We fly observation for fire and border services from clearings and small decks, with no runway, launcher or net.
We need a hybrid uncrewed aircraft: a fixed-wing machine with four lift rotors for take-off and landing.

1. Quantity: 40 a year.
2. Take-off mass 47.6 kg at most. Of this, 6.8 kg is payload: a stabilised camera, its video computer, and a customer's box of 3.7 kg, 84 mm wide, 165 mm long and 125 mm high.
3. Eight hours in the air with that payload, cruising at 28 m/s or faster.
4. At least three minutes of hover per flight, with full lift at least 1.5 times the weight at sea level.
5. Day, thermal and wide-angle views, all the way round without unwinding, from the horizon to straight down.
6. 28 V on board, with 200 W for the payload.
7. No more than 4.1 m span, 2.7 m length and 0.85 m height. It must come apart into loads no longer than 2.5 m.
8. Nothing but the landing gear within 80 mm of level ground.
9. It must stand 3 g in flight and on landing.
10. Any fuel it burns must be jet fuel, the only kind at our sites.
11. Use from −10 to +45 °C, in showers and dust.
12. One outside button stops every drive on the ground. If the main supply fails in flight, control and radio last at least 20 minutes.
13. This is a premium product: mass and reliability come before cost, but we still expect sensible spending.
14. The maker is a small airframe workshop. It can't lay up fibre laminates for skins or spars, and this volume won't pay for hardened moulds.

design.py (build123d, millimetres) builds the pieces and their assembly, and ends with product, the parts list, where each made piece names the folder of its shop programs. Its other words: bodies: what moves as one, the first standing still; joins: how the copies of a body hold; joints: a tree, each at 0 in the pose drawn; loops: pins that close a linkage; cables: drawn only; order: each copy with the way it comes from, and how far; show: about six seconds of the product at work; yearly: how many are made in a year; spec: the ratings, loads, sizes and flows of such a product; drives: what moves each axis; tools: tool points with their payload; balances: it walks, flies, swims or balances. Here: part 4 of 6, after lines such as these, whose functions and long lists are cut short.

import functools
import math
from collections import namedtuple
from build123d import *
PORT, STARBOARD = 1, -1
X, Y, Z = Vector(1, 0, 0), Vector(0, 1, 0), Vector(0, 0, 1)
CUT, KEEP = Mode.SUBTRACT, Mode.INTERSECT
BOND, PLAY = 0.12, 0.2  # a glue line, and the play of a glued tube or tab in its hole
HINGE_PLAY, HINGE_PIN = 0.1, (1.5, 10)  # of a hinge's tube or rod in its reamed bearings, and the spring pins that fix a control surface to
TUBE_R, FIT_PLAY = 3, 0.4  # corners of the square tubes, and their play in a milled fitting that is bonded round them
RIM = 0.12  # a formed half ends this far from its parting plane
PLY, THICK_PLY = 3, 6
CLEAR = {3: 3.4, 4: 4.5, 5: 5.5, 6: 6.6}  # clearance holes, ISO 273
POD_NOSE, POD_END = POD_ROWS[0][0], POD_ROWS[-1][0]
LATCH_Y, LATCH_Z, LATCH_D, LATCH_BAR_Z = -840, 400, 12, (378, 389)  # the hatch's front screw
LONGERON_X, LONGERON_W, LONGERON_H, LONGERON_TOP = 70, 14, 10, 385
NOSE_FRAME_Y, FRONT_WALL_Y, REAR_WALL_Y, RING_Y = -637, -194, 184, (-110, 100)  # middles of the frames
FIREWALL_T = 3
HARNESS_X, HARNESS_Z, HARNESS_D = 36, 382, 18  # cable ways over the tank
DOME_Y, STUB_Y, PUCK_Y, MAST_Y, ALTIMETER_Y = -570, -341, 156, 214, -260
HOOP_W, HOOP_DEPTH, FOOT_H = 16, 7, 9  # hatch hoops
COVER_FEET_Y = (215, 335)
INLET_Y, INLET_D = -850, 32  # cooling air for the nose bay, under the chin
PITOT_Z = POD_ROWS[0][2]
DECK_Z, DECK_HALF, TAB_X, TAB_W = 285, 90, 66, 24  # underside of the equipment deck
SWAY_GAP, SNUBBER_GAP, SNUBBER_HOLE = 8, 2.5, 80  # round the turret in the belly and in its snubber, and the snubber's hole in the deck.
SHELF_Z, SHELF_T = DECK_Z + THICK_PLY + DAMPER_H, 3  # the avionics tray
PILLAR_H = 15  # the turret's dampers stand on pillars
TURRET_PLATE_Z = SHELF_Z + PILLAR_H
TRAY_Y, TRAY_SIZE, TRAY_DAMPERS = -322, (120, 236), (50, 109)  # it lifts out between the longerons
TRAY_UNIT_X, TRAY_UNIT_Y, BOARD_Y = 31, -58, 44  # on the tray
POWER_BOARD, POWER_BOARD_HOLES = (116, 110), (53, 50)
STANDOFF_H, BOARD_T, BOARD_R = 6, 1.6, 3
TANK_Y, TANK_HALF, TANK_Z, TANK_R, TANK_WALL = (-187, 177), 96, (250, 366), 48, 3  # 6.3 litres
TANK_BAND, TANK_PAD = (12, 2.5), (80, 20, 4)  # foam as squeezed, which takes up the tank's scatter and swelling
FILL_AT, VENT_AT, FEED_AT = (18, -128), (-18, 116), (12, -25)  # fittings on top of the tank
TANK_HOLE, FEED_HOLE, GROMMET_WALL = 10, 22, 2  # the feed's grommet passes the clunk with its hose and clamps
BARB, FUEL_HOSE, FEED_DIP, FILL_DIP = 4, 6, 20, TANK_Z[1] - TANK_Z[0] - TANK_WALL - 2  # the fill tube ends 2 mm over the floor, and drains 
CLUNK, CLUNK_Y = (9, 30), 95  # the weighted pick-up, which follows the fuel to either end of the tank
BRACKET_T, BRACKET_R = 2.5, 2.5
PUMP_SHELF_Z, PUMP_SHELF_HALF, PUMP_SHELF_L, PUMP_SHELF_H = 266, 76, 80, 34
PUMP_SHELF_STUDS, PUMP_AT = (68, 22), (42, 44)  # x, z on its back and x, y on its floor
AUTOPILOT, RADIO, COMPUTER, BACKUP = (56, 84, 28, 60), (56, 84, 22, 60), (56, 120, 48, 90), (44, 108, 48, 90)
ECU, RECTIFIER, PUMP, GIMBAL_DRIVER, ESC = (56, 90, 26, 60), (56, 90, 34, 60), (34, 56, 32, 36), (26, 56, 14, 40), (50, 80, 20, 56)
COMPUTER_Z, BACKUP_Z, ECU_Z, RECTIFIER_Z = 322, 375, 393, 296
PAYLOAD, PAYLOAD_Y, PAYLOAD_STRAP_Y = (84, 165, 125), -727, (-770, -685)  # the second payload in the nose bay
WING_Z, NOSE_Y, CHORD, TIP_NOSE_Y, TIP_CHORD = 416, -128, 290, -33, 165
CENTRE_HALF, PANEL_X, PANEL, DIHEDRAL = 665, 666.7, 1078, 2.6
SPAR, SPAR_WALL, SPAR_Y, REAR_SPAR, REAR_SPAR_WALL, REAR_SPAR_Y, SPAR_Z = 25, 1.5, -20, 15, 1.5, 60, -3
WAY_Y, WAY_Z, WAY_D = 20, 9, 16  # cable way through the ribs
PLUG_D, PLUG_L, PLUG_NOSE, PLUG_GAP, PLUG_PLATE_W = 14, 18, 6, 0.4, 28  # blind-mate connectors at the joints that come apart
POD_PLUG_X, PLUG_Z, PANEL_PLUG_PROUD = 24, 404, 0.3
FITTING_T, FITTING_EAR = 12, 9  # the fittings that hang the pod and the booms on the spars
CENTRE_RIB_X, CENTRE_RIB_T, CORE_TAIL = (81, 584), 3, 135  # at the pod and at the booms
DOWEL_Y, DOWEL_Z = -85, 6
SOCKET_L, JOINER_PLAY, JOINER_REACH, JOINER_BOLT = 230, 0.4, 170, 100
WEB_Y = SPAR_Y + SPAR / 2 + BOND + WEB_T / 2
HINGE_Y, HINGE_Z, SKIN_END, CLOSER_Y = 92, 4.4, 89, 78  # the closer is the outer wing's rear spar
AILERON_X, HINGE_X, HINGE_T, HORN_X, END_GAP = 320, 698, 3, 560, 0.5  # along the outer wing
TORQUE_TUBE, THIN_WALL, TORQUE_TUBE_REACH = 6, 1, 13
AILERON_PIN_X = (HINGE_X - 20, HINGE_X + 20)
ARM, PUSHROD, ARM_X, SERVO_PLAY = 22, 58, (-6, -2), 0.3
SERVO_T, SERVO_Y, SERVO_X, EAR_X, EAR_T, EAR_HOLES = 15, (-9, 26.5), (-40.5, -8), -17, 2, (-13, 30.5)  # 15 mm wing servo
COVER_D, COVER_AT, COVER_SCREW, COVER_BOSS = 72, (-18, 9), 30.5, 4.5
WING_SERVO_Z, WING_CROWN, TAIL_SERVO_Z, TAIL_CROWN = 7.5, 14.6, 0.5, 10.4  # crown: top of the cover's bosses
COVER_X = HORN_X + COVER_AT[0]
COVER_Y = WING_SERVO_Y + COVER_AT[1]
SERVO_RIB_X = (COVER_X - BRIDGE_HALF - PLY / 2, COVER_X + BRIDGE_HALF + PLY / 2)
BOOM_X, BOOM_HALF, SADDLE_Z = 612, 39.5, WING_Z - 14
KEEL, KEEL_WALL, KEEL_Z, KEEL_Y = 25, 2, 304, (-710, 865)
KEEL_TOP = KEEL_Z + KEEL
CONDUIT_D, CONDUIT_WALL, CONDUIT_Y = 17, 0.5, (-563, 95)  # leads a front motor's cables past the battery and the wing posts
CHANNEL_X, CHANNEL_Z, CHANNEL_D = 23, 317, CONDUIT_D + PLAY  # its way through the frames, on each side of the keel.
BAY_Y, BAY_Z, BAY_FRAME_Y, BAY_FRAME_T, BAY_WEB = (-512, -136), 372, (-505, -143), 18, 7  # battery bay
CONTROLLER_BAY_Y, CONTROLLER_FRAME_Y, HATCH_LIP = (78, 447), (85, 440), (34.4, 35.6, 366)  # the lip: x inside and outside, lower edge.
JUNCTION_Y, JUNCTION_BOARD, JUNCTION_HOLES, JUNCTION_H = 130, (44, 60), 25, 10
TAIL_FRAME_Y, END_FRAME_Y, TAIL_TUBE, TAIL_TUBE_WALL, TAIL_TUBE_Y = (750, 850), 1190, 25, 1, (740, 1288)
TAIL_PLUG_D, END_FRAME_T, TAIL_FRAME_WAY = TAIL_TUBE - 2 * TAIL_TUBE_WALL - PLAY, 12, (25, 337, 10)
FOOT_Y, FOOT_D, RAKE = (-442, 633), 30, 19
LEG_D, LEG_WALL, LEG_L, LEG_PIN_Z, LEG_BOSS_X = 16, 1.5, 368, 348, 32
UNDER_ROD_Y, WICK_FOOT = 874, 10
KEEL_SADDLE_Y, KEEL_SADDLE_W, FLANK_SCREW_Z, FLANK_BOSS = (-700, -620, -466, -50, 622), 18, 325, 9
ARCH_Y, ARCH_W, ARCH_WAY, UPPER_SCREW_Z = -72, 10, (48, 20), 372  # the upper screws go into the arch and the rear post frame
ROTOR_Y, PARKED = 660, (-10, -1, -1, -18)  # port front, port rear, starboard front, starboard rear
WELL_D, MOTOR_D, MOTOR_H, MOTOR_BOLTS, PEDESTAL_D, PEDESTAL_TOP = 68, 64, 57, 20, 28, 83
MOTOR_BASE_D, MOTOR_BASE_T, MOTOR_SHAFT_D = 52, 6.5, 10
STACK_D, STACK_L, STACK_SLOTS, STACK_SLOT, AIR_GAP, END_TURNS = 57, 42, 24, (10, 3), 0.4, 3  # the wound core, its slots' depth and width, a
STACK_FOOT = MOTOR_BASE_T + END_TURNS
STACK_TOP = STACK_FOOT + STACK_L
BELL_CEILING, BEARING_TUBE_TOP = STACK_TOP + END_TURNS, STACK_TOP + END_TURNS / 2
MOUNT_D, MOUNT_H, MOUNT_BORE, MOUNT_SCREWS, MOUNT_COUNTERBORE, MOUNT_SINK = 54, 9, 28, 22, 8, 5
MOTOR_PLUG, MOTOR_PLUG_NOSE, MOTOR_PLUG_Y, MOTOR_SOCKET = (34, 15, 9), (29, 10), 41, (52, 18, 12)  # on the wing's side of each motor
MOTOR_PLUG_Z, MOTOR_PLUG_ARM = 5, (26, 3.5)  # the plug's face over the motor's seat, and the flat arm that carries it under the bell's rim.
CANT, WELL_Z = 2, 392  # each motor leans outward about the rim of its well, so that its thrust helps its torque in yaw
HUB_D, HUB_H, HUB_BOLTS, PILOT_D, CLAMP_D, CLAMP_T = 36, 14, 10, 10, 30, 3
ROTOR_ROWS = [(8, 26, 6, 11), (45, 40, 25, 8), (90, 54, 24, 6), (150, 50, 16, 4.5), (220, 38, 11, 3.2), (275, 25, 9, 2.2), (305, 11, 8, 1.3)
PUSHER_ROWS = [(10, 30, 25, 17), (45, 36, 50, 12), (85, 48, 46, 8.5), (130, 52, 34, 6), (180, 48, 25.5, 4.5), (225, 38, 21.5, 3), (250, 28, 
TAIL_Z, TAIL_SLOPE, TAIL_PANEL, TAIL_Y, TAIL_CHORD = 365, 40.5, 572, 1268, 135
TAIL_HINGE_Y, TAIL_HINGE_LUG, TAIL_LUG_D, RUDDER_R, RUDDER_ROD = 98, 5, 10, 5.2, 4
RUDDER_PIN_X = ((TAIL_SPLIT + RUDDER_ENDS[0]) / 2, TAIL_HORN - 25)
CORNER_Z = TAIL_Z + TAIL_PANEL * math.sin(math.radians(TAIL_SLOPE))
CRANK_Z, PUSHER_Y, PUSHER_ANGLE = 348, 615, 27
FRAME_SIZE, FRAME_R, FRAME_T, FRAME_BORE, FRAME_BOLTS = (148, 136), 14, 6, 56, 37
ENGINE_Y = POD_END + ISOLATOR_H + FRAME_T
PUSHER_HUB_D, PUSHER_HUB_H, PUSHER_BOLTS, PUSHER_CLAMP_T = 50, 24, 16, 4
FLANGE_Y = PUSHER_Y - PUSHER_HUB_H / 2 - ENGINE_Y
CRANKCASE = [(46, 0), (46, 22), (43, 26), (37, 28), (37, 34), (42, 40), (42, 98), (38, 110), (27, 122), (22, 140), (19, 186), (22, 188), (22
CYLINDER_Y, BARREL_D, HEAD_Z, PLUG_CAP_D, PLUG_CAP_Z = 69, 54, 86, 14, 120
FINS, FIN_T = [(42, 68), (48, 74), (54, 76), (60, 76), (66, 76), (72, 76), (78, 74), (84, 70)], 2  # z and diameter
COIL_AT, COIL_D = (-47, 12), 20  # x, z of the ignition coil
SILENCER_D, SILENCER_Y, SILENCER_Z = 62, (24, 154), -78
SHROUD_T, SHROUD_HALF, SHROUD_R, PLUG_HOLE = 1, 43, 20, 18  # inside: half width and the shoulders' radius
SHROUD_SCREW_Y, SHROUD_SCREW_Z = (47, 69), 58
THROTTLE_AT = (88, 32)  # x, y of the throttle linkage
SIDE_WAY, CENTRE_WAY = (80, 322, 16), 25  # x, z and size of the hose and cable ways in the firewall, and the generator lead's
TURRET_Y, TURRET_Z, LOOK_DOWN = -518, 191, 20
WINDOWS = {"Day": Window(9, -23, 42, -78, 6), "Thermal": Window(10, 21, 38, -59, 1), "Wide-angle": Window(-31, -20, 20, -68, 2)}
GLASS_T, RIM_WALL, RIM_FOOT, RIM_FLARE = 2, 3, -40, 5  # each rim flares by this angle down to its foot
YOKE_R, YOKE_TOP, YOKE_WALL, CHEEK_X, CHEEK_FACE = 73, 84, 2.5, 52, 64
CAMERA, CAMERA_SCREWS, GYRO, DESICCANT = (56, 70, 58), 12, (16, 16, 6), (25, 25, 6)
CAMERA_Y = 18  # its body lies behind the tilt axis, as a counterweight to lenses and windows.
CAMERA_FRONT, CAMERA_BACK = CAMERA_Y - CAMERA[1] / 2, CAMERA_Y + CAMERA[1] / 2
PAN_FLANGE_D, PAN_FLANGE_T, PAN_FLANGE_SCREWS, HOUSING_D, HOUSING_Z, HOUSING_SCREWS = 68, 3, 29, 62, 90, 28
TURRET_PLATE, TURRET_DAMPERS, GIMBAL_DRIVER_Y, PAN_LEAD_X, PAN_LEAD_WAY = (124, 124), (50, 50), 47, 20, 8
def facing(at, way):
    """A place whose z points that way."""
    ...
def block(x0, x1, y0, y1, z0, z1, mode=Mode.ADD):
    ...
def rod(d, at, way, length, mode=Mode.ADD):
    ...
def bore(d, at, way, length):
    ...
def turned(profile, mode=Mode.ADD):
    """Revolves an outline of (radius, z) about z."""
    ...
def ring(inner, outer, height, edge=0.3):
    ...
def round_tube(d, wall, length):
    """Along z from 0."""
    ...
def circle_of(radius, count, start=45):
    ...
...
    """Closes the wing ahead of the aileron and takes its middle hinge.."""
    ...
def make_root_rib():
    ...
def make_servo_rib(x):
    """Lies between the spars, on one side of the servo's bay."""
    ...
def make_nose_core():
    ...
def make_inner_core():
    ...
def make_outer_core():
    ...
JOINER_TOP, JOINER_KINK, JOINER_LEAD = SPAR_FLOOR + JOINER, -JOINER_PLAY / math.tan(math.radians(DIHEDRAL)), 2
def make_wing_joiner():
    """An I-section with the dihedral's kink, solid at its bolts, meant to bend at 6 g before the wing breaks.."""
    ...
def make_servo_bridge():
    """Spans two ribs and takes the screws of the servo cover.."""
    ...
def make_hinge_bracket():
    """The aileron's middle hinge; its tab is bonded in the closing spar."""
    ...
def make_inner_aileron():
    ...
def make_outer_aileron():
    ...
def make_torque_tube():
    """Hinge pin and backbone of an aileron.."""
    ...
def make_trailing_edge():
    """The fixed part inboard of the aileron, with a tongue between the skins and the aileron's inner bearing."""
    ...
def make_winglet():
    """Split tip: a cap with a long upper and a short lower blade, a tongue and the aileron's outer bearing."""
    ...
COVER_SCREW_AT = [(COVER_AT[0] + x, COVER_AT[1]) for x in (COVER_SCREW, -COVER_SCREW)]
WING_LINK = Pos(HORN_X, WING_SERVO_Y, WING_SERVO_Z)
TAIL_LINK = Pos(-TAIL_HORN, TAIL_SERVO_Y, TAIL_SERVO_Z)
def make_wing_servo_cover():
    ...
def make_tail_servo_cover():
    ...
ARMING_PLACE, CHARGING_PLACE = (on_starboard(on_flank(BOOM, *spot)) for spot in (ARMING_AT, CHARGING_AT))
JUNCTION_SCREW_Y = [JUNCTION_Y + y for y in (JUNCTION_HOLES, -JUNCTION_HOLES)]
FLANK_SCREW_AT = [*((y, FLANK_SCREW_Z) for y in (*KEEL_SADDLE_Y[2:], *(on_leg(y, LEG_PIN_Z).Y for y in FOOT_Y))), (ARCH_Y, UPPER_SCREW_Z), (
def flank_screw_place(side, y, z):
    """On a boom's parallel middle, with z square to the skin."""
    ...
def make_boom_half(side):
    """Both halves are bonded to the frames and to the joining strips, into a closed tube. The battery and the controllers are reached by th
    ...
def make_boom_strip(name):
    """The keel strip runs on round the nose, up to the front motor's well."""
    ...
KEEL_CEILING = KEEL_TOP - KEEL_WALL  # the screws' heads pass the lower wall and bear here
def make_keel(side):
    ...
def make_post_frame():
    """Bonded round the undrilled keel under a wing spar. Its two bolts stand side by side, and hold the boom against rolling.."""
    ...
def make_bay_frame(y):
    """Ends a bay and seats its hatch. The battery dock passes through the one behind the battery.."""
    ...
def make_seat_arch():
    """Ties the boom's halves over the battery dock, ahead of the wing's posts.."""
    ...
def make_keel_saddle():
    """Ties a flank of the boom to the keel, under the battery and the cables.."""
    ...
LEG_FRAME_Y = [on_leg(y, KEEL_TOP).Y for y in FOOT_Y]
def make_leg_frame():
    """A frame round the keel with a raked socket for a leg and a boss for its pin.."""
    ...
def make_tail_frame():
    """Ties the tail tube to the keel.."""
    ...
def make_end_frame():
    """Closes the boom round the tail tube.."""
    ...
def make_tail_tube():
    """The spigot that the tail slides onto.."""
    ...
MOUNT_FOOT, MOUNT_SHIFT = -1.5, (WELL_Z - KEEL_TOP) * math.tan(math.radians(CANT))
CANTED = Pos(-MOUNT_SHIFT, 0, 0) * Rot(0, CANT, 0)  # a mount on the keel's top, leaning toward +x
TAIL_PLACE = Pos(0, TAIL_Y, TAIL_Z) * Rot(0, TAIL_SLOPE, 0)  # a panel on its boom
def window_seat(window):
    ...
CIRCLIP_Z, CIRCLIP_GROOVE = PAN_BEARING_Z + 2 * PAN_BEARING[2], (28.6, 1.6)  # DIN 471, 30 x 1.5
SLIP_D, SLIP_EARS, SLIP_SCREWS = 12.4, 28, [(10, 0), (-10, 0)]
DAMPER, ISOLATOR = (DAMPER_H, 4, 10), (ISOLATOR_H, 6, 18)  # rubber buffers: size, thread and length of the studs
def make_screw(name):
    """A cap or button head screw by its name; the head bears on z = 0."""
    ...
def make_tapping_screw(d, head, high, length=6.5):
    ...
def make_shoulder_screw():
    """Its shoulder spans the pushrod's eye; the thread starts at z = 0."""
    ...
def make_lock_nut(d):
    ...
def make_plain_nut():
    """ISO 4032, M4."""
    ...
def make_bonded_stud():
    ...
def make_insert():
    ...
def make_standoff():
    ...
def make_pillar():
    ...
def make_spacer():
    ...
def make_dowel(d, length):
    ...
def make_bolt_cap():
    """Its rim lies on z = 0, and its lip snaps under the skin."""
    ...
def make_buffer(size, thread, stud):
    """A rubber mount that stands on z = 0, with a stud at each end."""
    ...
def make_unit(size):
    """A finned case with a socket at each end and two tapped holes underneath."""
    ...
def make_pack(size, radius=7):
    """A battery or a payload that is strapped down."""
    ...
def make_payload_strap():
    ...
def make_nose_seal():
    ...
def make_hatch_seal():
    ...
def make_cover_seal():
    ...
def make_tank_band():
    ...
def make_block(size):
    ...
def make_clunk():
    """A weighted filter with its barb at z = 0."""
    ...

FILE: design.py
def make_air_inlet(d):
    """A ring with louvres over its screen."""
    with BuildPart() as part:
        turned([(d / 2 - 1, -7), (d / 2, -7), (d / 2, 0), (d / 2 + 2, 0), (d / 2 + 1, 1), (d / 2 - 1, 1)])
        with BuildPart():
            with GridLocations(0, 6, 1, d // 7):
                Box(d, 0.8, 4, align=(Align.CENTER, Align.CENTER, Align.MAX))
            rod(d - 1, (0, 0, 0), -Z, 4, KEEP)
    return part.part


def make_spring_pin(d, length):
    with BuildPart() as part:
        Cylinder(d / 2, length)
        chamfer(part.edges().filter_by(GeomType.CIRCLE), 0.2)
    return part.part


def make_motor_stator():
    """Base, plug, pilot and wound core of a lift motor. Its air comes in by the bell's holes, runs down the slots and leaves by the sides of the base."""
    inside, pilot, base, stack = MOTOR_SHAFT_D / 2 + 0.05, MOUNT_BORE / 2 - 0.02, MOTOR_BASE_D / 2, STACK_D / 2
    with BuildPart() as part:
        turned([(inside, -2), (pilot, -2), (pilot, 0), (base, 0), (base, MOTOR_BASE_T), (12, MOTOR_BASE_T), (12, STACK_FOOT), (stack, STACK_FOOT), (stack, STACK_TOP),
                (12, STACK_TOP), (12, BEARING_TUBE_TOP), (inside, BEARING_TUBE_TOP)])
        with PolarLocations(stack, STACK_SLOTS):
            with Locations((0, 0, STACK_FOOT + STACK_L / 2)):
                Box(2 * STACK_SLOT[0], STACK_SLOT[1], STACK_L, mode=CUT)
        for side in (PORT, STARBOARD):
            block(side * MOUNT_BORE / 2, side * MOTOR_D / 2, -9, 9, 2, MOTOR_BASE_T, CUT)
        block(-MOTOR_PLUG_ARM[0] / 2, MOTOR_PLUG_ARM[0] / 2, 20, MOTOR_PLUG_Y, MOTOR_PLUG_Z, MOTOR_PLUG_Z + MOTOR_PLUG_ARM[1])
        for size, way in ((MOTOR_PLUG[:2], 1), (MOTOR_PLUG_NOSE, -1)):
            with BuildSketch(Plane.XY.offset(MOTOR_PLUG_Z)):
                with Locations((0, MOTOR_PLUG_Y)):
                    SlotOverall(*size)
            extrude(amount=way * MOTOR_PLUG[2])
        for x, y in circle_of(MOTOR_BOLTS, 4):
            bore(4, (x, y, 0), Z, MOTOR_BASE_T)
    return part.part


def make_motor_socket():
    """Stands on the keel. Its contacts float, and find the plug as the motor is lowered into its well."""
    with BuildPart() as part:
        Box(*MOTOR_SOCKET, align=(Align.CENTER, Align.CENTER, Align.MIN))
        with BuildSketch(Plane.XY.offset(MOUNT_H + MOTOR_PLUG_Z - MOTOR_PLUG[2] - 1.5)):
            SlotOverall(*(size + 2 for size in MOTOR_PLUG_NOSE))
        extrude(amount=MOTOR_SOCKET[2], mode=CUT)
    return part.part


def make_motor_bell():
    """Magnet bell, shaft and rotor seat of a lift motor."""
    r, magnets, shaft, shoulder = MOTOR_D / 2, STACK_D / 2 + AIR_GAP, MOTOR_SHAFT_D / 2, BEARING_TUBE_TOP + 0.2
    with BuildPart() as part:
        turned([(0, -1), (shaft, -1), (shaft, shoulder), (8, shoulder), (8, BELL_CEILING), (magnets, BELL_CEILING), (magnets, STACK_FOOT), (r, STACK_FOOT),
                (r, MOTOR_H - 2), (r - 2, MOTOR_H), (PEDESTAL_D / 2, MOTOR_H),
                (PEDESTAL_D / 2, PEDESTAL_TOP), (PILOT_D / 2, PEDESTAL_TOP), (PILOT_D / 2, PEDESTAL_TOP + 7), (PILOT_D / 2 - 1, PEDESTAL_TOP + 8), (0, PEDESTAL_TOP + 8)])
        for x, y in circle_of(21, 8, 0):
            bore(9, (x, y, BELL_CEILING), Z, MOTOR_H - BELL_CEILING)
        for x, y in circle_of(HUB_BOLTS, 4):
            bore(3, (x, y, PEDESTAL_TOP), -Z, 11)
    return part.part


def propeller(rows, hub_d, hub_h, bolts, bolt_d):
    """Two blades along y on a hub; it turns anticlockwise seen from +z and blows toward -z."""
    blade = Solid.make_loft([Pos(0, 0, hub_h / 2) * Rot(-angle, 0, 0) * foil_wire(Foil(-0.4 * chord, chord, thick / chord, 0.02, 0.25), -radius) for radius, chord, angle, thick in rows])
    with BuildPart() as part:
        rod(hub_d, (0, 0, 0), Z, hub_h)
        add([Rot(0, 0, turn) * blade for turn in (90, 270)])
        bore(PILOT_D + 0.05, (0, 0, 0), Z, hub_h)
        for x, y in circle_of(bolts, 4):
            bore(bolt_d, (x, y, 0), Z, hub_h)
    return part.part


@handed
def make_lift_rotor():
    return propeller(ROTOR_ROWS, HUB_D, HUB_H, HUB_BOLTS, CLEAR[3])


def make_pusher():
    return propeller(PUSHER_ROWS, PUSHER_HUB_D, PUSHER_HUB_H, PUSHER_BOLTS, CLEAR[5])


THROTTLE_Y = THROTTLE_AT[1] + PUSHROD
INTAKE_X, FILTER_D, FILTER_Z = 60, 26, (50, 84)


def can(d, at, way, length, edge):
    """A cylinder with round edges."""
    with BuildPart() as part:
        rod(d, at, way, length)
        fillet(part.edges().filter_by(GeomType.CIRCLE), edge)
    add(part.part)


def crankcase():
    """Along z: the slotted generator, the case with the lugs of its joint, and the ribbed nose."""
    with BuildPart() as part:
        turned([(0, 0), *CRANKCASE, (0, CRANKCASE[-1][1])])
        with PolarLocations(CRANKCASE[0][0], 16, 360 / 32):
            with Locations((0, 0, 14)):
                Box(4, 5, 12, mode=CUT)
        for x, y in circle_of(41, 4):
            can(12, (x, y, 84), Z, 22, 2)
        for turn in range(45, 360, 90):
            with BuildSketch(Plane.XZ.rotated((0, 0, turn))) as rib:
                Polygon((15, 104), (39, 104), (20, 184), (15, 184), align=None)
            extrude(rib.sketch, 2, both=True)
    return part.part


def make_engine():
    """Crankcase and generator, round-finned cylinder and head, plug and coil, throttle body under its filter, and silencer."""
    with BuildPart() as part:
        add(Rot(-90, 0, 0) * crankcase())
        rod(FRAME_BORE - 0.05, (0, 0, 0), -Y, 4)
        rod(BARREL_D, (0, CYLINDER_Y, 0), Z, HEAD_Z)
        for z, d in FINS:
            rod(d, (0, CYLINDER_Y, z), Z, FIN_T)
        with BuildPart():  # the head's fins run with the air
            with Locations((0, CYLINDER_Y, HEAD_Z - 1)):
                with GridLocations(6, 0, 10, 1):
                    Box(FIN_T, FINS[-1][1], 20, align=(Align.CENTER, Align.CENTER, Align.MIN))
            rod(FINS[-1][1] - 2, (0, CYLINDER_Y, 0), Z, PLUG_CAP_Z, KEEP)
            add(shroud_form(-5), mode=KEEP)
        can(PLUG_CAP_D + 2, (0, CYLINDER_Y, HEAD_Z - 3), Z, 22, 1)
        can(PLUG_CAP_D, (0, CYLINDER_Y, HEAD_Z), Z, PLUG_CAP_Z - HEAD_Z, 2)
        can(COIL_D, (COIL_AT[0], CYLINDER_Y - 22, COIL_AT[1]), Y, 36, 3)
        for y in SHROUD_SCREW_Y:
            rod(10, (-SHROUD_HALF, y, SHROUD_SCREW_Z), X, 2 * SHROUD_HALF)
        for x, y, z in SHROUD_SCREW_AT:
            bore(4, (x, y, z), X * -x, 10)
        rod(28, (0, THROTTLE_Y, 0), X, THROTTLE_AT[0] + SERVO_X[1])
        rod(20, (INTAKE_X, THROTTLE_Y, -22), Z, FILTER_Z[0] + 24)
        can(FILTER_D, (INTAKE_X, THROTTLE_Y, FILTER_Z[0]), Z, FILTER_Z[1] - FILTER_Z[0], 4)
        can(40, (INTAKE_X, THROTTLE_Y, -20), -Z, 24, 4)  # injector
        can(SILENCER_D, (0, SILENCER_Y[0], SILENCER_Z), Y, SILENCER_Y[1] - SILENCER_Y[0], 16)
        for y in (SILENCER_Y[0] + 20, SILENCER_Y[1] - 26):
            rod(SILENCER_D + 2, (0, y, SILENCER_Z), Y, 6)
        rod(30, (0, CYLINDER_Y, 0), -Z, 60)
        rod(16, (0, SILENCER_Y[1] - 10, SILENCER_Z - 5), Y, 32)
        bore(13, (0, SILENCER_Y[1] + 2, SILENCER_Z - 5), Y, 22)
        bore(20.1, (0, FLANGE_Y, 0), -Y, 130)
        bore(5.1, (THROTTLE_AT[0], THROTTLE_Y, 0), -X, 44)
        for x, z in FRAME_BOLT_AT:
            bore(5, (x, 0, z), Y, 12)
    return part.part


def make_crankshaft():
    """With its propeller flange, whose face is z = 0."""
    with BuildPart() as part:
        turned([(0, -129.8), (10, -129.8), (10, -13.8), (PUSHER_HUB_D / 2, -13.8), (PUSHER_HUB_D / 2, 0), (PILOT_D / 2, 0), (PILOT_D / 2, 15), (PILOT_D / 2 - 1, 16), (0, 16)])
        for x, y in circle_of(PUSHER_BOLTS, 4):
            bore(5, (x, y, 0), -Z, 13.8)
    return part.part


def make_lever(shaft, length):
    """An arm on its shaft. z runs along the linkage's x, and the arm points along y."""
    with BuildPart() as part:
        with BuildSketch(Plane.XY.offset(ARM_X[0])):
            Circle(5)
            with Locations((0, ARM / 2)):
                SlotCenterToCenter(ARM, 7, rotation=90)
            with Locations((0, ARM)):
                Circle(1.5, mode=CUT)
        extrude(amount=ARM_X[1] - ARM_X[0])
        rod(shaft, (0, 0, ARM_X[0]), -Z, length)
    return part.part


def make_servo_case():
    """z runs along the linkage's x."""
    with BuildPart() as part:
        block(-SERVO_T / 2, SERVO_T / 2, *SERVO_Y, *SERVO_X)
        fillet(part.edges().filter_by(Axis.Z), 1.5)
        block(-4.5, 4.5, EAR_HOLES[0] - 3, EAR_HOLES[1] + 3, EAR_X, EAR_X + EAR_T)
        for y in EAR_HOLES:
            bore(2.5, (0, y, EAR_X), Z, EAR_T)
        bore(6.1, (0, 0, SERVO_X[1]), -Z, 8.1)
    return part.part


def make_pushrod():
    with BuildPart() as part:
        rod(3, (0, 0, 0), Y, PUSHROD)
        for y, way in ((0, Y), (PUSHROD, -Y)):
            rod(8, (-1.9, y, 0), X, 3.8)
            rod(3.7, (0, y, 0), way, 14)
            bore(4.06, (-2, y, 0), X, 4)
    return part.part


def make_foot():
    with BuildPart() as part:
        Sphere(FOOT_D / 2)
        rod(LEG_D + 4, (0, 0, 0), Z, FOOT_D / 2 + 2)
        bore(LEG_D + 0.1, (0, 0, 0), Z, FOOT_D)
    return part.part


def make_dome(d, height):
    """An antenna under a round cap, on a stem below z = 0."""
    with BuildPart() as part:
        rod(d, (0, 0, 0), Z, height)
        fillet(part.edges().group_by(Axis.Z)[-1], 0.8 * min(height, 0.55 * d))
        rod(8, (0, 0, 0), -Z, 12)
    return part.part


def make_whip(d, length, stem=6):
    with BuildPart() as part:
        rod(d, (0, 0, -stem), Z, length + stem)
        fillet(part.edges().group_by(Axis.Z)[-1], 0.4 * d)
    return part.part


def make_static_wick():
    with BuildPart() as part:
        add(make_whip(5, 34, 0))
        rod(WICK_FOOT, (0, 0, 0), -Z, 3)
        rod(WICK_FOOT + 3, (0, 0, 0), Z, 1.2)
    return part.part


def make_belly_mast():
    """A mast with a ground plane and a can antenna, hanging from its stud at z = 0."""
    with BuildPart() as part:
        turned([(0, 12), (3, 12), (3, 0), (7, 0), (7, -112), (29, -112), (29, -115), (19, -115), (19, -163), (15, -168), (0, -168)])
    return part.part


def make_pitot():
    """Its mouth takes the total pressure, and leads it to a nipple."""
    with BuildPart() as part:
        turned([(0, -27), (1, -27), (1, -22), (4, -22), (4, 6), (3, 10), (3, 42), (1.6, 46), (1, 46), (1, 34), (0, 34)])
    return part.part


def make_static_port():
    """A flush disc with a pinhole, and a nipple inside."""
    with BuildPart() as part:
        turned([(0.4, 0.5), (6, 0.5), (8, 0.2), (8, 0), (4, 0), (4, -6), (1, -6), (1, -11), (0.4, -11)])
    return part.part


def make_panel_fitting(d, flange, proud, depth):
    """A round fitting that is sealed into a skin: switch, plug, coupling or sensor."""
    with BuildPart() as part:
        rod(d, (0, 0, 0), -Z, depth)
        rod(flange, (0, 0, 0), Z, proud)
        chamfer(part.edges().group_by(Axis.Z)[-1], 0.8)
        bore(0.55 * d, (0, 0, proud), -Z, 0.6)
    return part.part


def make_tank_grommet(hole):
    """Its lip snaps under the tank's wall, and the elbow's stem squeezes it by a fifth."""
    r, inner = hole / 2, hole / 2 - GROMMET_WALL
    with BuildPart() as part:
        turned([(inner, 3), (r + 2.5, 3), (r + 2.5, 0), (r, 0), (r, -TANK_WALL), (r + 0.7, -TANK_WALL), (r - 0.4, -6), (inner, -6)])
    return part.part


def make_tank_fitting(hole, dip):
    """An elbow with a barbed stem, a tube that dips into the tank, and a hose nipple along y. The feed's tube is a barb for the clunk's hose."""
    r, nipple_z = hole / 2 - GROMMET_WALL, HARNESS_Z - TANK_Z[1]
    tube = [(BARB / 2, -8), (BARB / 2, 4 - dip), (BARB / 2 + 0.3, 4 - dip), (BARB / 2 - 0.2, -dip)] if hole == FEED_HOLE else [(r - 0.2, -dip)]
    with BuildPart() as part:
        turned([(0, 20), (4.5, 20), (4.5, 7), (r + 1.5, 3), (r + 0.4, 3), (r + 0.4, -6), (r + 0.8, -6), (r - 0.2, -8), *tube, (0, -dip)])
        rod(BARB, (0, 0, nipple_z), Y, 16)
        bore(2.8, (0, 0, -dip), Z, dip + nipple_z + 1.8)
        bore(2.6, (0, 0, nipple_z), Y, 16)
    return part.part


def make_grommet(hole, wall, length):
    """A bush that lines a hole under z = 0, with its rim above."""
    with BuildPart() as part:
        turned([(hole / 2 - wall, -length), (hole / 2 - 0.05, -length), (hole / 2 - 0.05, 0), (hole / 2 + wall, 0), (hole / 2 + wall / 2, 1.2), (hole / 2 - wall, 1.2)])
    return part.part


def make_socket(d):
    """A connector's face is z = 0."""
    with BuildPart() as part:
        rod(d, (0, 0, 0), -Z, PLUG_L)
        bore(d - 4, (0, 0, 0), -Z, PLUG_NOSE - PLUG_GAP)
    return part.part


def make_plug(d):
    """Its nose floats, and finds the socket as the two parts of the aircraft meet."""
    with BuildPart() as part:
        rod(d, (0, 0, 0), -Z, PLUG_L)
        rod(d - 4.6, (0, 0, 0), Z, PLUG_NOSE)
        chamfer(part.edges().group_by(Axis.Z)[-1], 1)
    return part.part


def make_camera():
    with BuildPart() as part:
        with Locations((0, CAMERA_Y, 0)):
            Box(*CAMERA)
        fillet(part.edges().filter_by(Axis.Y), 5)
        for window in WINDOWS.values():
            rod(window.d - 6, window_seat(window) + Y * 3, Y, CAMERA_FRONT + 2 - window_seat(window).Y)
        for z in (CAMERA_SCREWS, -CAMERA_SCREWS):
            bore(3, (0, CAMERA_BACK, z), -Y, 7)
    return part.part


def make_window(d):
    with BuildPart() as part:
        rod(d, (0, 0, 0), Z, GLASS_T)
    return part.part


def make_race(size, inner):
    """The inner or outer ring of a bearing."""
    small, large, width = size
    middle = small + (large - small) / 3
    return ring(small, middle - 0.1, width) if inner else ring(middle + 0.1, large, width)


def make_motor_ring(size, rotor):
    small, large, width = size
    return ring(small, small + 6, width) if rotor else ring(small + 7, large, width)


def make_circlip():
    with BuildPart() as part:
        add(round_tube(34.5, (34.5 - CIRCLIP_GROOVE[0]) / 2, 1.5))
        block(-1.5, 1.5, 0, 20, 0, 2, CUT)
    return part.part


def make_encoder_reader(radius, outer):
    """A head that spans from the ring's rim to the wall."""
    with BuildPart() as part:
        add(round_tube(2 * outer, outer - radius, 7))
        block(0, 30, -6, 6, 0, 7, KEEP)
    return part.part


def make_slip_ring_body():
    with BuildPart() as part:
        with BuildSketch():
            SlotOverall(SLIP_EARS, SLIP_D)
        extrude(amount=3)
        turned([(0, 0), (SLIP_D / 2, 0), (SLIP_D / 2, -20), (2.05, -20), (2.05, -10), (0, -10)])
        for x, y in SLIP_SCREWS:
            bore(CLEAR[3], (x, y, 0), Z, 3)
    return part.part


def make_slip_ring_rotor():
    with BuildPart() as part:
        turned([(0, -10.1), (2, -10.1), (2, -20.2), (4, -20.2), (4, -33), (0, -33)])
    return part.part


# ---------------------------------------------------------------- Places

def twin(place):
    """The starboard place of a piece that is symmetric about its own YZ plane, or of a mirrored piece."""
    plane, across = Plane(place), lambda v: Vector(-v.X, v.Y, v.Z)
    return Plane(across(plane.origin), x_dir=-across(plane.x_dir), z_dir=across(plane.z_dir)).location


def both(*places):
    """Port copies first, then the starboard ones."""
    return [*places, *map(twin, places)]


def on_booms(*places):
    return [boom * place for boom in BOOMS for place in places]


def on_wall(y, z, way=-Y):
    """A case that lies across the face of a frame."""
    return Plane((0, y, z), x_dir=-Z, z_dir=way).location


BOOMS = both(Pos(BOOM_X, 0, 0))
WING, SPANWISE, LENGTHWISE = Pos(0, 0, WING_Z), Rot(0, 0, -90), Rot(0, 90, 0)
OUTER = Pos(PANEL_X, 0, WING_Z) * Rot(0, -DIHEDRAL, 0)
AILERON = OUTER * Pos(0, HINGE_Y, HINGE_Z)
TAIL = BOOMS[0] * TAIL_PLACE
RUDDER = TAIL * Pos(0, TAIL_HINGE_Y, 0)
TOP = Pos(0, TAIL_Y, CORNER_Z)
TRAY = Pos(0, TRAY_Y, SHELF_Z + SHELF_T)
BOARD = TRAY * Pos(0, BOARD_Y, STANDOFF_H)
JUNCTION = Pos(0, JUNCTION_Y, KEEL_TOP + JUNCTION_H)
PUMP_SHELF = Pos(0, PUMP_SHELF_Y, PUMP_SHELF_Z)
ENGINE = Pos(0, ENGINE_Y, CRANK_Z)
FLANGE = ENGINE * Pos(0, FLANGE_Y, 0) * Rot(0, PUSHER_ANGLE, 0) * Rot(-90, 0, 0)
TURRET = Pos(0, TURRET_Y, TURRET_Z)
BALL = TURRET * Rot(LOOK_DOWN, 0, 0)
CHEEK = TURRET * Plane((CHEEK_FACE, 0, 0), x_dir=Y, z_dir=X).location
PLATE = Pos(0, TURRET_Y, TURRET_PLATE_Z + SHELF_T)
MOUNT_SEATS = [boom * Pos(0, y, KEEL_TOP) * Rot(0, 0, turn) for boom, turn in zip(BOOMS, (0, 180)) for y in (-ROTOR_Y, ROTOR_Y)]
MOUNTS = [seat * CANTED for seat in MOUNT_SEATS]
STATORS = [mount * Pos(0, 0, MOUNT_H) * Rot(0, 0, turn) for mount, turn in zip(MOUNTS, (0, 180, 180, 0))]  # each plug toward the wing
MOTOR_SOCKET_X = -MOUNT_SHIFT + (MOUNT_H + MOTOR_PLUG_Z) * math.tan(math.radians(CANT))
BELLS = [mount * Pos(0, 0, MOUNT_H) * Rot(0, 0, angle) for mount, angle in zip(MOUNTS, PARKED)]
HUBS = [bell * Pos(0, 0, PEDESTAL_TOP) for bell in BELLS]
LEGS = [Pos(0, y, FOOT_D / 2) * Rot(RAKE, 0, 0) for y in FOOT_Y]
DAMPER_AT = TURRET_DAMPER_AT + TRAY_DAMPER_AT
ARMING, CHARGING = (place.offset(0.2).location for place in (ARMING_PLACE, CHARGING_PLACE))
CLUNK_AT = Vector(FEED_AT[0], CLUNK_Y, TANK_Z[0] + TANK_WALL + CLUNK[0] / 2)
HATCH_FRAME_Y = BAY_FRAME_Y + CONTROLLER_FRAME_Y
FLANK_SCREWS = [flank_screw_place(side, *spot).offset(0.24).location for side in (PORT, STARBOARD) for spot in FLANK_SCREW_AT]
KEEL_SADDLES = [Pos(0, y, 0) * Rot(0, 0, turn) for turn in (0, 180) for y in KEEL_SADDLE_Y]
WEB_PLACES = both(OUTER * Pos(0, WEB_Y, 0) * SPANWISE)


def on_skin(foil, x, y):
    """A place on top of a wing, with z square to the skin."""
    return facing((x, y, foil_z(foil, y, 1) + RIM), (0, foil_z(foil, y - 0.5, 1) - foil_z(foil, y + 0.5, 1), 1))

CAPS = [*(Pos(*spot) for spot in FAIRING_CAP_AT), *(WING * on_skin(ROOT_FOIL, x, y) for x, y in WING_BOLT_AT[len(POST_AT):]),
        *both(OUTER * on_skin(panel_foil(JOINER_BOLT), JOINER_BOLT, SPAR_Y))]

# The five linkages: place, side, and how far the driven hinge lies under the servo's axis.
THROTTLE = ENGINE * Pos(*THROTTLE_AT, 0)
LINKS = [*((OUTER * WING_LINK, side, WING_SERVO_Z - HINGE_Z) for side in (PORT, STARBOARD)),
         *((TAIL * TAIL_LINK, side, TAIL_SERVO_Z) for side in (PORT, STARBOARD)), (THROTTLE, PORT, 0)]
UPRIGHT = Plane((0, 0, 0), x_dir=Y, z_dir=X).location  # an arm on its shaft


def in_links(places, count=5):
    """places(drop) gives places in a linkage; this gives them in each of the first count linkages."""
    return [link * p if side == PORT else twin(link * p) for link, side, drop in LINKS[:count] for p in places(drop)]


def horn_pin(drop, x=ARM_X[1]):
    return facing((x, math.sqrt(PUSHROD**2 - drop**2), ARM - drop), X)


def cover_screws(down=0):
    """On the wing covers, then on the tail covers."""
    return [place for link, crown in ((OUTER * WING_LINK, WING_CROWN), (TAIL * TAIL_LINK, TAIL_CROWN))
            for place in both(*(link * Pos(x, y, crown - down) for x, y in COVER_SCREW_AT))]


SCREWS = {"Post screw": "ISO4762 M6x20", "Firewall screw": "ISO4762 M4x12", "Nose unit screw": "ISO7380 M4x12", "Firewall unit screw": "ISO7380 M4x10",
          "Tray unit screw": "ISO7380 M4x8", "Board screw": "ISO7380 M3x6", "Spacer screw": "ISO7380 M3x6",
          "Pump screw": "ISO7380 M4x8", "Hatch screw": "ISO4762 M4x16", "Engine screw": "ISO4762 M5x16",
          "Bracket screw": "ISO7380 M4x8", "Shroud screw": "ISO7380 M4x8", "Pusher screw": "ISO4762 M5x40", "Main spar bolt": "ISO4762 M6x65",
          "Rear spar bolt": "ISO4762 M6x55", "Joiner bolt": "ISO7380 M6x20", "Cover screw": "ISO7380 M3x8", "Pod bolt": "ISO4762 M6x25", "Latch screw": "ISO7380 M3x8",
          "Controller screw": "ISO7380 M4x8", "Mount screw": "ISO7380 M5x10", "Motor screw": "ISO4762 M4x10", "Rotor screw": "ISO4762 M3x25",
          "Leg pin": "ISO4762 M4x70", "Bay screw": "ISO7380 M3x8", "Tail bolt": "ISO4762 M4x40", "Top screw": "ISO7380 M3x10",
          "Cheek screw": "ISO7380 M3x6", "Axle screw": "ISO7380 M3x8", "Camera screw": "ISO4762 M3x10", "Ball screw": "ISO4762 M3x8",
          "Pan flange screw": "ISO7380 M3x8", "Housing screw": "ISO4762 M3x10", "Slip ring screw": "ISO7380 M3x6", "Driver screw": "ISO7380 M4x8"}


def copies(piece, places):
    return [place * piece for place in places]


def screws(name, places):
    return copies(make_screw(SCREWS[name]), places)


if __name__ == "__main__":
    insert, nut_m4, nut_m6, tapping_screw = make_insert(), make_lock_nut(4), make_lock_nut(6), make_tapping_screw(2.9, 5.5, 2.4, 9.5)
    wall_y, nose_y, deck_top = POD_END - FIREWALL_T, NOSE_FRAME_Y + THICK_PLY / 2, DECK_Z + THICK_PLY
    assembly = Compound(children=[
        Location() * make_pod_half(PORT),  # Pod port half-1
        Location() * make_pod_half(STARBOARD),  # Pod starboard half-1
        Location() * make_pod_strip("Chin"),  # Chin strip-1
        Location() * make_pod_strip("Middle"),  # Middle strip-1
        Location() * make_pod_strip("Belly"),  # Belly strip-1
        Location() * make_belly_blister(),  # Belly blister-1
        Location() * make_nose_hatch(),  # Nose hatch-1
        Location() * make_hatch_hoop(DOME_Y),  # Front hoop-1
        Location() * make_hatch_hoop(STUB_Y),  # Rear hoop-1
        Location() * make_wing_fairing(),  # Wing fairing-1
        Location() * make_wing_saddle(),  # Wing saddle-1
        Location() * make_rear_cover(),  # Rear cover-1
        Location() * make_hatch_bridge(),  # Hatch bridge-1
        Location() * make_hatch_boss(),  # Hatch boss-1
        Pos(0, LATCH_Y, LATCH_Z) * insert,  # Latch insert-1
        *screws("Latch screw", [Pos(0, LATCH_Y, LATCH_Z + 4)]),  # Latch screw
        Location() * make_nose_seal(PORT),  # Port nose seal-1
        Location() * make_nose_seal(STARBOARD),  # Starboard nose seal-1
        Location() * make_hatch_seal(PORT),  # Port hatch seal-1
        Location() * make_hatch_seal(STARBOARD),  # Starboard hatch seal-1
        Location() * make_cover_seal(PORT),  # Port cover seal-1
        Location() * make_cover_seal(STARBOARD),  # Starboard cover seal-1
        INLET_PLACE.offset(0.1).location * make_air_inlet(INLET_D),  # Air inlet-1
        Location() * make_nose_block(),  # Nose block-1
        Pos(0, NOSE_FRAME_Y, 0) * make_nose_frame(),  # Nose frame-1
        Pos(0, FRONT_WALL_Y, 0) * make_front_tank_wall(),  # Front tank wall-1
        Pos(0, REAR_WALL_Y, 0) * make_rear_tank_wall(),  # Rear tank wall-1
        *copies(make_tank_ring(), [Pos(0, y, 0) for y in RING_Y]),  # Tank ring
        *copies(make_longeron(), both(Pos(LONGERON_X, 0, LONGERON_TOP))),  # Longeron
        Pos(0, 0, DECK_Z) * make_deck(),  # Deck-1
        Pos(0, 0, DECK_Z) * make_payload_shelf(),  # Payload shelf-1
        Location() * make_payload_stop(),  # Payload stop-1
        Pos(0, PAYLOAD_Y, deck_top) * make_pack(PAYLOAD),  # Second payload-1
        *copies(make_payload_strap(), [Pos(0, y, 0) for y in PAYLOAD_STRAP_Y]),  # Payload strap
        Pos(0, WAY_Y, LONGERON_TOP + BOND) * make_pod_plug_plate(),  # Pod plug plate-1
        Pos(0, POD_END - FIREWALL_T / 2, 0) * make_firewall(),  # Firewall-1
        *screws("Firewall screw", [facing((x, POD_END, z), Y) for x, z in FIREWALL_SCREWS]),  # Firewall screw
        *copies(make_grommet(SIDE_WAY[2], 1.5, FIREWALL_T), both(facing((SIDE_WAY[0], POD_END, SIDE_WAY[1]), Y))),  # Side grommet
        facing((0, POD_END, CRANK_Z), Y) * make_grommet(CENTRE_WAY, 3, FIREWALL_T),  # Centre grommet-1
        *copies(make_pod_post(), [Pos(x, y, LONGERON_TOP) for x, y in POST_AT]),  # Pod post
        *screws("Post screw", [facing((x, y, LONGERON_TOP - LONGERON_H), -Z) for x, y in POST_AT]),  # Post screw
        *screws("Hatch screw", [Pos(x, y, LONGERON_TOP + FOOT_H) for y in HOOP_Y + COVER_FEET_Y for x in (LONGERON_X, -LONGERON_X)]),  # Hatch screw

        Pos(TANK_AT) * make_fuel_tank(),  # Fuel tank-1
        *copies(make_tank_band(), [Pos(0, y, TANK_AT.Z) for y in RING_Y]),  # Tank band
        *copies(make_block(TANK_PAD), [Plane((0, y, TANK_AT.Z), x_dir=X, z_dir=way).location for y, way in zip(TANK_Y, (-Y, Y))]),  # Tank pad
        facing(CLUNK_AT, Y) * make_clunk(),  # Fuel clunk-1
        Pos(*FEED_AT, TANK_Z[1]) * make_tank_grommet(FEED_HOLE),  # Feed grommet-1
        *copies(make_tank_grommet(TANK_HOLE), [Pos(x, y, TANK_Z[1]) for x, y in (VENT_AT, FILL_AT)]),  # Tank grommet
        Pos(*FEED_AT, TANK_Z[1]) * make_tank_fitting(FEED_HOLE, FEED_DIP),  # Feed fitting-1
        Pos(*VENT_AT, TANK_Z[1]) * make_tank_fitting(TANK_HOLE, 9),  # Tank fitting-1
        Pos(*FILL_AT, TANK_Z[1]) * Rot(0, 0, 180) * make_tank_fitting(TANK_HOLE, FILL_DIP),  # Fill fitting-1
        COUPLING_PLACE.offset(0.2).location * make_panel_fitting(12, 16, 2, 20),  # Fuel coupling-1
        OVERFLOW_PLACE.offset(0.1).location * make_panel_fitting(8, 12, 1, 14),  # Tank vent-1
        PUMP_SHELF * make_pump_shelf(),  # Pump shelf-1
        *copies(make_bonded_stud(), both(PUMP_SHELF * facing((PUMP_SHELF_STUDS[0], -THICK_PLY, PUMP_SHELF_STUDS[1]), Y))),  # Shelf stud
        *copies(nut_m4, both(PUMP_SHELF * facing((PUMP_SHELF_STUDS[0], BRACKET_T, PUMP_SHELF_STUDS[1]), Y))),  # Shelf nut
        PUMP_SHELF * Pos(*PUMP_AT, BRACKET_T) * make_unit(PUMP),  # Fuel pump-1
        *screws("Pump screw", [PUMP_SHELF * facing((x, y, 0), -Z) for x, y in PUMP_SCREWS]),  # Pump screw

        on_wall(nose_y, COMPUTER_Z, Y) * make_unit(COMPUTER),  # Payload computer-1
        on_wall(nose_y, BACKUP_Z, Y) * make_unit(BACKUP),  # Backup battery-1
        *screws("Nose unit screw", [facing((x, nose_y - THICK_PLY, z), -Y) for x, z, _ in unit_holes(COMPUTER, COMPUTER_Z) + unit_holes(BACKUP, BACKUP_Z)]),  # Nose unit screw
        on_wall(wall_y, ECU_Z) * make_unit(ECU),  # Engine controller-1
        on_wall(wall_y, RECTIFIER_Z) * make_unit(RECTIFIER),  # Generator regulator-1
        *screws("Firewall unit screw", [facing((x, POD_END, z), Y) for x, z, _ in unit_holes(ECU, ECU_Z) + unit_holes(RECTIFIER, RECTIFIER_Z)]),  # Firewall unit screw
        *copies(make_pillar(), [Pos(x, y, deck_top) for x, y in TURRET_DAMPER_AT]),  # Turret pillar
        *copies(make_buffer(*DAMPER), [Pos(x, y, deck_top + PILLAR_H) for x, y in TURRET_DAMPER_AT]),  # Turret damper
        *copies(make_buffer(*DAMPER), [Pos(x, y, deck_top) for x, y in TRAY_DAMPER_AT]),  # Damper
        Pos(0, TURRET_Y, deck_top) * make_grommet(SNUBBER_HOLE, (SNUBBER_HOLE - HOUSING_D) / 2 - SNUBBER_GAP, THICK_PLY),  # Turret snubber-1
        *copies(make_plain_nut(), [facing((x, y, DECK_Z), -Z) for x, y in DAMPER_AT]),  # Deck nut
        *copies(nut_m4, [PLATE * Pos(x, y, 0) for x, y in corners(*TURRET_DAMPERS)] + [TRAY * Pos(x, y, 0) for x, y in corners(*TRAY_DAMPERS)]),  # Damper nut
        TRAY * Pos(0, 0, -SHELF_T) * make_avionics_tray(),  # Avionics tray-1
        TRAY * Pos(TRAY_UNIT_X, TRAY_UNIT_Y, 0) * make_unit(AUTOPILOT),  # Autopilot-1
        TRAY * Pos(-TRAY_UNIT_X, TRAY_UNIT_Y, 0) * make_unit(RADIO),  # Radio-1
        *screws("Tray unit screw", [TRAY * facing((x, y, -SHELF_T), -Z) for x, y in TRAY_UNIT_SCREWS]),  # Tray unit screw
        BOARD * make_power_board(),  # Power board-1
        *copies(make_junction_board(), on_booms(JUNCTION)),  # Junction board
        *copies(make_standoff(), [TRAY * Pos(x, y, 0) for x, y in STANDOFF_AT]),  # Standoff
        *copies(make_spacer(), on_booms(*(Pos(0, y, KEEL_TOP) for y in JUNCTION_SCREW_Y))),  # Spacer
        *screws("Spacer screw", on_booms(*(facing((0, y, KEEL_CEILING), -Z) for y in JUNCTION_SCREW_Y))),  # Spacer screw
        *screws("Board screw", [BOARD * Pos(x, y, BOARD_T) for x, y in corners(*POWER_BOARD_HOLES)] + on_booms(*(JUNCTION * Pos(0, y, BOARD_T) for y in (JUNCTION_HOLES, -JUNCTION_HOLES)))),  # Board screw
        SWITCH_PLACE.offset(0.2).location * make_panel_fitting(12, 16, 3, 20),  # Stop switch-1
        MASTER_PLACE.offset(0.2).location * make_panel_fitting(16, 20, 3, 20),  # Master switch-1
        GROUND_PLACE.offset(0.2).location * make_panel_fitting(16, 20, 2, 20),  # Ground socket-1
        facing((0, POD_NOSE, PITOT_Z), -Y) * make_pitot(),  # Airspeed probe-1
        *copies(make_static_port(), [place.offset(0.1).location for place in STATIC_PLACES.values()]),  # Static port
        facing((0, ALTIMETER_Y, BELLY_Z - 0.1), -Z) * make_panel_fitting(32, 40, 7, 24),  # Laser altimeter-1
        Pos(0, DOME_Y, crown_z(DOME_Y) + 0.3) * make_dome(44, 33),  # Navigation antenna-1
        Pos(0, STUB_Y, crown_z(STUB_Y)) * make_whip(8, 54, 10),  # Stub antenna-1
        Pos(0, PUCK_Y, crown_z(PUCK_Y) + 0.5) * make_dome(40, 9),  # Puck antenna-1
        Pos(0, MAST_Y, PUMP_SHELF_Z) * make_belly_mast(),  # Belly mast-1
        Pos(0, MAST_Y, PUMP_SHELF_Z + BRACKET_T) * nut_m6,  # Mast nut-1

        *copies(make_buffer(*ISOLATOR), [facing((x, POD_END, z), Y) for x, z in ISOLATORS_AT]),  # Engine isolator
        *copies(nut_m6, [facing((x, wall_y, z), -Y) for x, z in ISOLATORS_AT]),  # Isolator nut
        *copies(nut_m6, [facing((x, ENGINE_Y, z), Y) for x, z in ISOLATORS_AT]),  # Engine nut
        ENGINE * Pos(0, -FRAME_T, 0) * Rot(-90, 0, 0) * make_engine_frame(),  # Engine frame-1
        ENGINE * make_engine(),  # Engine-1
        *screws("Engine screw", [ENGINE * facing((x, -FRAME_T, z), -Y) for x, z in FRAME_BOLT_AT]),  # Engine screw
        FLANGE * make_crankshaft(),  # Crankshaft-1
        THROTTLE * Pos(0, PUSHROD, 0) * UPRIGHT * make_lever(5, 37.8),  # Throttle lever-1
        ENGINE * make_throttle_bracket(),  # Throttle bracket-1
        *screws("Bracket screw", [ENGINE * facing((x, BRACKET_T, z), Y) for x, z in THROTTLE_SCREW_AT]),  # Bracket screw
        ENGINE * make_cooling_shroud(),  # Cooling shroud-1
        *screws("Shroud screw", both(*(ENGINE * facing((SHROUD_HALF + SHROUD_T, y, SHROUD_SCREW_Z), X) for y in SHROUD_SCREW_Y))),  # Shroud screw
        FLANGE * Pos(0, 0, PUSHER_HUB_H) * Rot(180, 0, 0) * make_pusher(),  # Pusher propeller-1
        FLANGE * Pos(0, 0, PUSHER_HUB_H) * make_pusher_clamp(),  # Pusher clamp-1
        *screws("Pusher screw", [FLANGE * Pos(x, y, PUSHER_HUB_H + PUSHER_CLAMP_T) for x, y in circle_of(PUSHER_BOLTS, 4)]),  # Pusher screw

        WING * make_centre_skin(1),  # Centre upper skin-1
        WING * make_centre_skin(-1),  # Centre lower skin-1
        WING * make_nose_strip(),  # Nose strip-1
        WING * make_edge_strip(),  # Edge strip-1
        WING * Pos(0, SPAR_Y, SPAR_Z) * SPANWISE * make_main_spar(),  # Main spar-1
        WING * Pos(0, REAR_SPAR_Y, SPAR_Z) * SPANWISE * make_rear_spar(),  # Rear spar-1
        *copies(make_spar_sleeve(), [WING * Pos(x, REAR_SPAR_Y, SPAR_Z + REAR_SPAR_WALL) for x in BOLT_X]),  # Rear spar sleeve
        *copies(make_wing_fitting(), both(WING * Pos(LONGERON_X, 0, 0))),  # Wing fitting
        *screws("Pod bolt", [WING * Pos(x, y, FITTING_EAR) for x, y in POST_AT]),  # Pod bolt
        *copies(make_centre_rib(), both(*(WING * Pos(x, 0, 0) for x in CENTRE_RIB_X))),  # Centre rib
        *copies(make_grommet(WAY_D, 1.5, CENTRE_RIB_T), both(*(WING * facing((x + way * CENTRE_RIB_T / 2, WAY_Y, WAY_Z), X * way) for x, way in zip(CENTRE_RIB_X, (-1, 1))))),  # Rib grommet
        *copies(make_centre_core("nose"), both(WING * Pos(CENTRE_CORE_X, 0, 0))),  # Centre nose core
        *copies(make_centre_core("middle"), both(WING * Pos(CENTRE_CORE_X, 0, 0))),  # Centre middle core
        *copies(make_centre_core("rear"), both(WING * Pos(CENTRE_CORE_X, 0, 0))),  # Centre rear core
        *copies(make_end_rib(), both(WING * Pos(CENTRE_HALF - THICK_PLY / 2, 0, 0))),  # End rib
        *screws("Main spar bolt", [WING * Pos(x, SPAR_Y, JOINER_TOP) for x in BOLT_X]),  # Main spar bolt
        *screws("Rear spar bolt", [WING * Pos(x, REAR_SPAR_Y, SPAR_Z + REAR_SPAR) for x in BOLT_X]),  # Rear spar bolt
        *copies(make_bolt_cap(), CAPS),  # Bolt cap
        *copies(make_socket(PLUG_D), both(WING * facing((CENTRE_HALF + PLUG_GAP, WAY_Y, WAY_Z), X))),  # Panel socket
        *copies(make_plug(PLUG_D), both(OUTER * facing((-PANEL_PLUG_PROUD, WAY_Y, WAY_Z), -X))),  # Panel plug
        *copies(make_wing_plug_plate(), [Pos(x, WING_PLATE_Y, POST_TOP + TUBE_R) for x in PLUG_X]),  # Wing plug plate
        *copies(make_socket(PLUG_D), [facing((x, WAY_Y, PLUG_Z + PLUG_GAP / 2), -Z) for x in PLUG_X]),  # Wing socket
        *copies(make_plug(PLUG_D), [Pos(x, WAY_Y, PLUG_Z - PLUG_GAP / 2) for x in PLUG_X]),  # Wing plug

        OUTER * make_outer_upper_skin(PORT),  # Port upper skin-1
        twin(OUTER) * make_outer_upper_skin(STARBOARD),  # Starboard upper skin-1
        OUTER * make_outer_lower_skin(PORT),  # Port lower skin-1
        twin(OUTER) * make_outer_lower_skin(STARBOARD),  # Starboard lower skin-1
        *copies(make_joiner_socket(), both(OUTER * Pos(0, SPAR_Y, SPAR_Z) * SPANWISE)),  # Joiner socket
        *copies(make_wing_joiner(), both(WING * Pos(PANEL_X, SPAR_Y, 0) * SPANWISE)),  # Wing joiner
        *screws("Joiner bolt", both(OUTER * Pos(JOINER_BOLT, SPAR_Y, SPAR_Z + SPAR))),  # Joiner bolt
        *copies(make_dowel(8, 20), both(OUTER * facing((8, DOWEL_Y, DOWEL_Z), -X))),  # Wing dowel
        *copies(make_outer_spar(), WEB_PLACES),  # Outer spar
        *copies(make_spar_tape(1), WEB_PLACES),  # Upper spar tape
        *copies(make_spar_tape(-1), WEB_PLACES),  # Lower spar tape
        *copies(make_closing_spar(), both(OUTER * Pos(0, CLOSER_Y, 0) * SPANWISE)),  # Closing spar
        *copies(make_root_rib(), both(OUTER * Pos(THICK_PLY / 2, 0, 0))),  # Root rib
        *copies(make_servo_rib(SERVO_RIB_X[0]), both(OUTER * Pos(SERVO_RIB_X[0], 0, 0))),  # Inner servo rib
        *copies(make_servo_rib(SERVO_RIB_X[1]), both(OUTER * Pos(SERVO_RIB_X[1], 0, 0))),  # Outer servo rib
        OUTER * make_nose_core(PORT),  # Port nose core-1
        twin(OUTER) * make_nose_core(STARBOARD),  # Starboard nose core-1
        OUTER * make_inner_core(PORT),  # Port inner core-1
        twin(OUTER) * make_inner_core(STARBOARD),  # Starboard inner core-1

        OUTER * make_outer_core(PORT),  # Port outer core-1
        twin(OUTER) * make_outer_core(STARBOARD),  # Starboard outer core-1
        *copies(make_servo_bridge(), both(OUTER * Pos(COVER_X, COVER_Y, 0))),  # Servo bridge
        *copies(make_hinge_bracket(), both(AILERON * Pos(HINGE_X, 0, 0))),  # Hinge bracket
        OUTER * make_trailing_edge(PORT),  # Port trailing edge-1
        twin(OUTER) * make_trailing_edge(STARBOARD),  # Starboard trailing edge-1
        OUTER * make_winglet(PORT),  # Port winglet-1
        twin(OUTER) * make_winglet(STARBOARD),  # Starboard winglet-1
        AILERON * make_inner_aileron(PORT),  # Port inner aileron-1
        twin(AILERON) * make_inner_aileron(STARBOARD),  # Starboard inner aileron-1
        AILERON * make_outer_aileron(PORT),  # Port outer aileron-1
        twin(AILERON) * make_outer_aileron(STARBOARD),  # Starboard outer aileron-1
        *copies(make_torque_tube(), both(AILERON * Pos(AILERON_X - TORQUE_TUBE_REACH, 0, 0) * UPRIGHT)),  # Torque tube
        *copies(make_spring_pin(*HINGE_PIN), both(*(AILERON * Pos(x, 0, 0) for x in AILERON_PIN_X)) + both(*(RUDDER * Pos(-x, 0, 0) for x in RUDDER_PIN_X))),  # Hinge pin

        OUTER * WING_LINK * make_wing_servo_cover(PORT),  # Port wing servo cover-1
        twin(OUTER * WING_LINK) * make_wing_servo_cover(STARBOARD),  # Starboard wing servo cover-1
        TAIL * TAIL_LINK * make_tail_servo_cover(PORT),  # Port tail servo cover-1
        twin(TAIL * TAIL_LINK) * make_tail_servo_cover(STARBOARD),  # Starboard tail servo cover-1
        *screws("Cover screw", cover_screws()),  # Cover screw
        *copies(insert, cover_screws(COVER_BOSS)),  # Cover insert
        *copies(make_servo_case(), in_links(lambda drop: [LENGTHWISE])),  # Servo
        *copies(make_lever(6, 10), in_links(lambda drop: [UPRIGHT])),  # Servo arm
        *copies(make_tapping_screw(2.2, 4.2, 1.8), in_links(lambda drop: [facing((EAR_X + EAR_T, y, 0), X) for y in EAR_HOLES])),  # Servo screw
        *copies(make_pushrod(), in_links(lambda drop: [Pos(0, 0, ARM) * Rot(-math.degrees(math.asin(drop / PUSHROD)), 0, 0)])),  # Pushrod
        *copies(make_shoulder_screw(), in_links(lambda drop: [facing((ARM_X[1], 0, ARM), X)])),  # Arm pin
        *copies(make_shoulder_screw(), in_links(lambda drop: [horn_pin(drop)])),  # Horn pin
        *copies(insert, in_links(lambda drop: [horn_pin(drop)], 4)),  # Horn insert

        *copies(make_boom_half(PORT), BOOMS),  # Boom port half
        *copies(make_boom_half(STARBOARD), BOOMS),  # Boom starboard half
        *copies(make_boom_strip("Keel"), BOOMS),  # Keel strip
        *copies(make_boom_strip("Front top"), BOOMS),  # Front top strip
        *copies(make_boom_strip("Seat"), BOOMS),  # Seat strip
        *copies(make_boom_strip("Rear top"), BOOMS),  # Rear top strip
        *copies(make_boom_strip("Tail"), BOOMS),  # Tail strip
        BOOMS[0] * Pos(0, 0, KEEL_Z) * make_keel(PORT),  # Port keel-1
        BOOMS[1] * Pos(0, 0, KEEL_Z) * make_keel(STARBOARD),  # Starboard keel-1
        *copies(make_bay_frame(BAY_FRAME_Y[0]), on_booms(Pos(0, BAY_FRAME_Y[0], 0))),  # Front bay frame
        *copies(make_bay_frame(BAY_FRAME_Y[1]), on_booms(Pos(0, BAY_FRAME_Y[1], 0))),  # Rear bay frame
        *copies(make_bay_frame(CONTROLLER_FRAME_Y[0]), on_booms(Pos(0, CONTROLLER_FRAME_Y[0], 0))),  # Front controller frame
        *copies(make_bay_frame(CONTROLLER_FRAME_Y[1]), on_booms(Pos(0, CONTROLLER_FRAME_Y[1], 0))),  # Rear controller frame
        *copies(make_post_frame(), on_booms(*(Pos(0, y, 0) for y in (SPAR_Y, REAR_SPAR_Y)))),  # Post frame
        *copies(make_seat_arch(), on_booms(Pos(0, ARCH_Y, 0))),  # Seat arch
        *copies(round_tube(CONDUIT_D, CONDUIT_WALL, CONDUIT_Y[1] - CONDUIT_Y[0]), on_booms(*(facing((x, CONDUIT_Y[0], CHANNEL_Z), Y) for x in (CHANNEL_X, -CHANNEL_X)))),  # Conduit
        *copies(make_leg_frame(), on_booms(*(Pos(0, y, 0) for y in LEG_FRAME_Y))),  # Leg frame
        *copies(make_keel_saddle(), on_booms(*KEEL_SADDLES)),  # Keel saddle
        *copies(tapping_screw, on_booms(*FLANK_SCREWS)),  # Flank screw
        *copies(make_tail_frame(), on_booms(*(Pos(0, y, 0) for y in TAIL_FRAME_Y))),  # Tail frame
        *copies(make_end_frame(), BOOMS),  # End frame
        *copies(make_tail_tube(), on_booms(Pos(0, TAIL_TUBE_Y[0], TAIL_Z) * Rot(-90, 0, 0))),  # Tail tube
        *copies(make_socket(TAIL_PLUG_D), on_booms(facing((0, TAIL_TUBE_Y[1], TAIL_Z), Y))),  # Tail socket
        *copies(make_plug(TAIL_PLUG_D), on_booms(facing((0, TAIL_TUBE_Y[1] + PLUG_GAP, TAIL_Z), -Y))),  # Tail plug
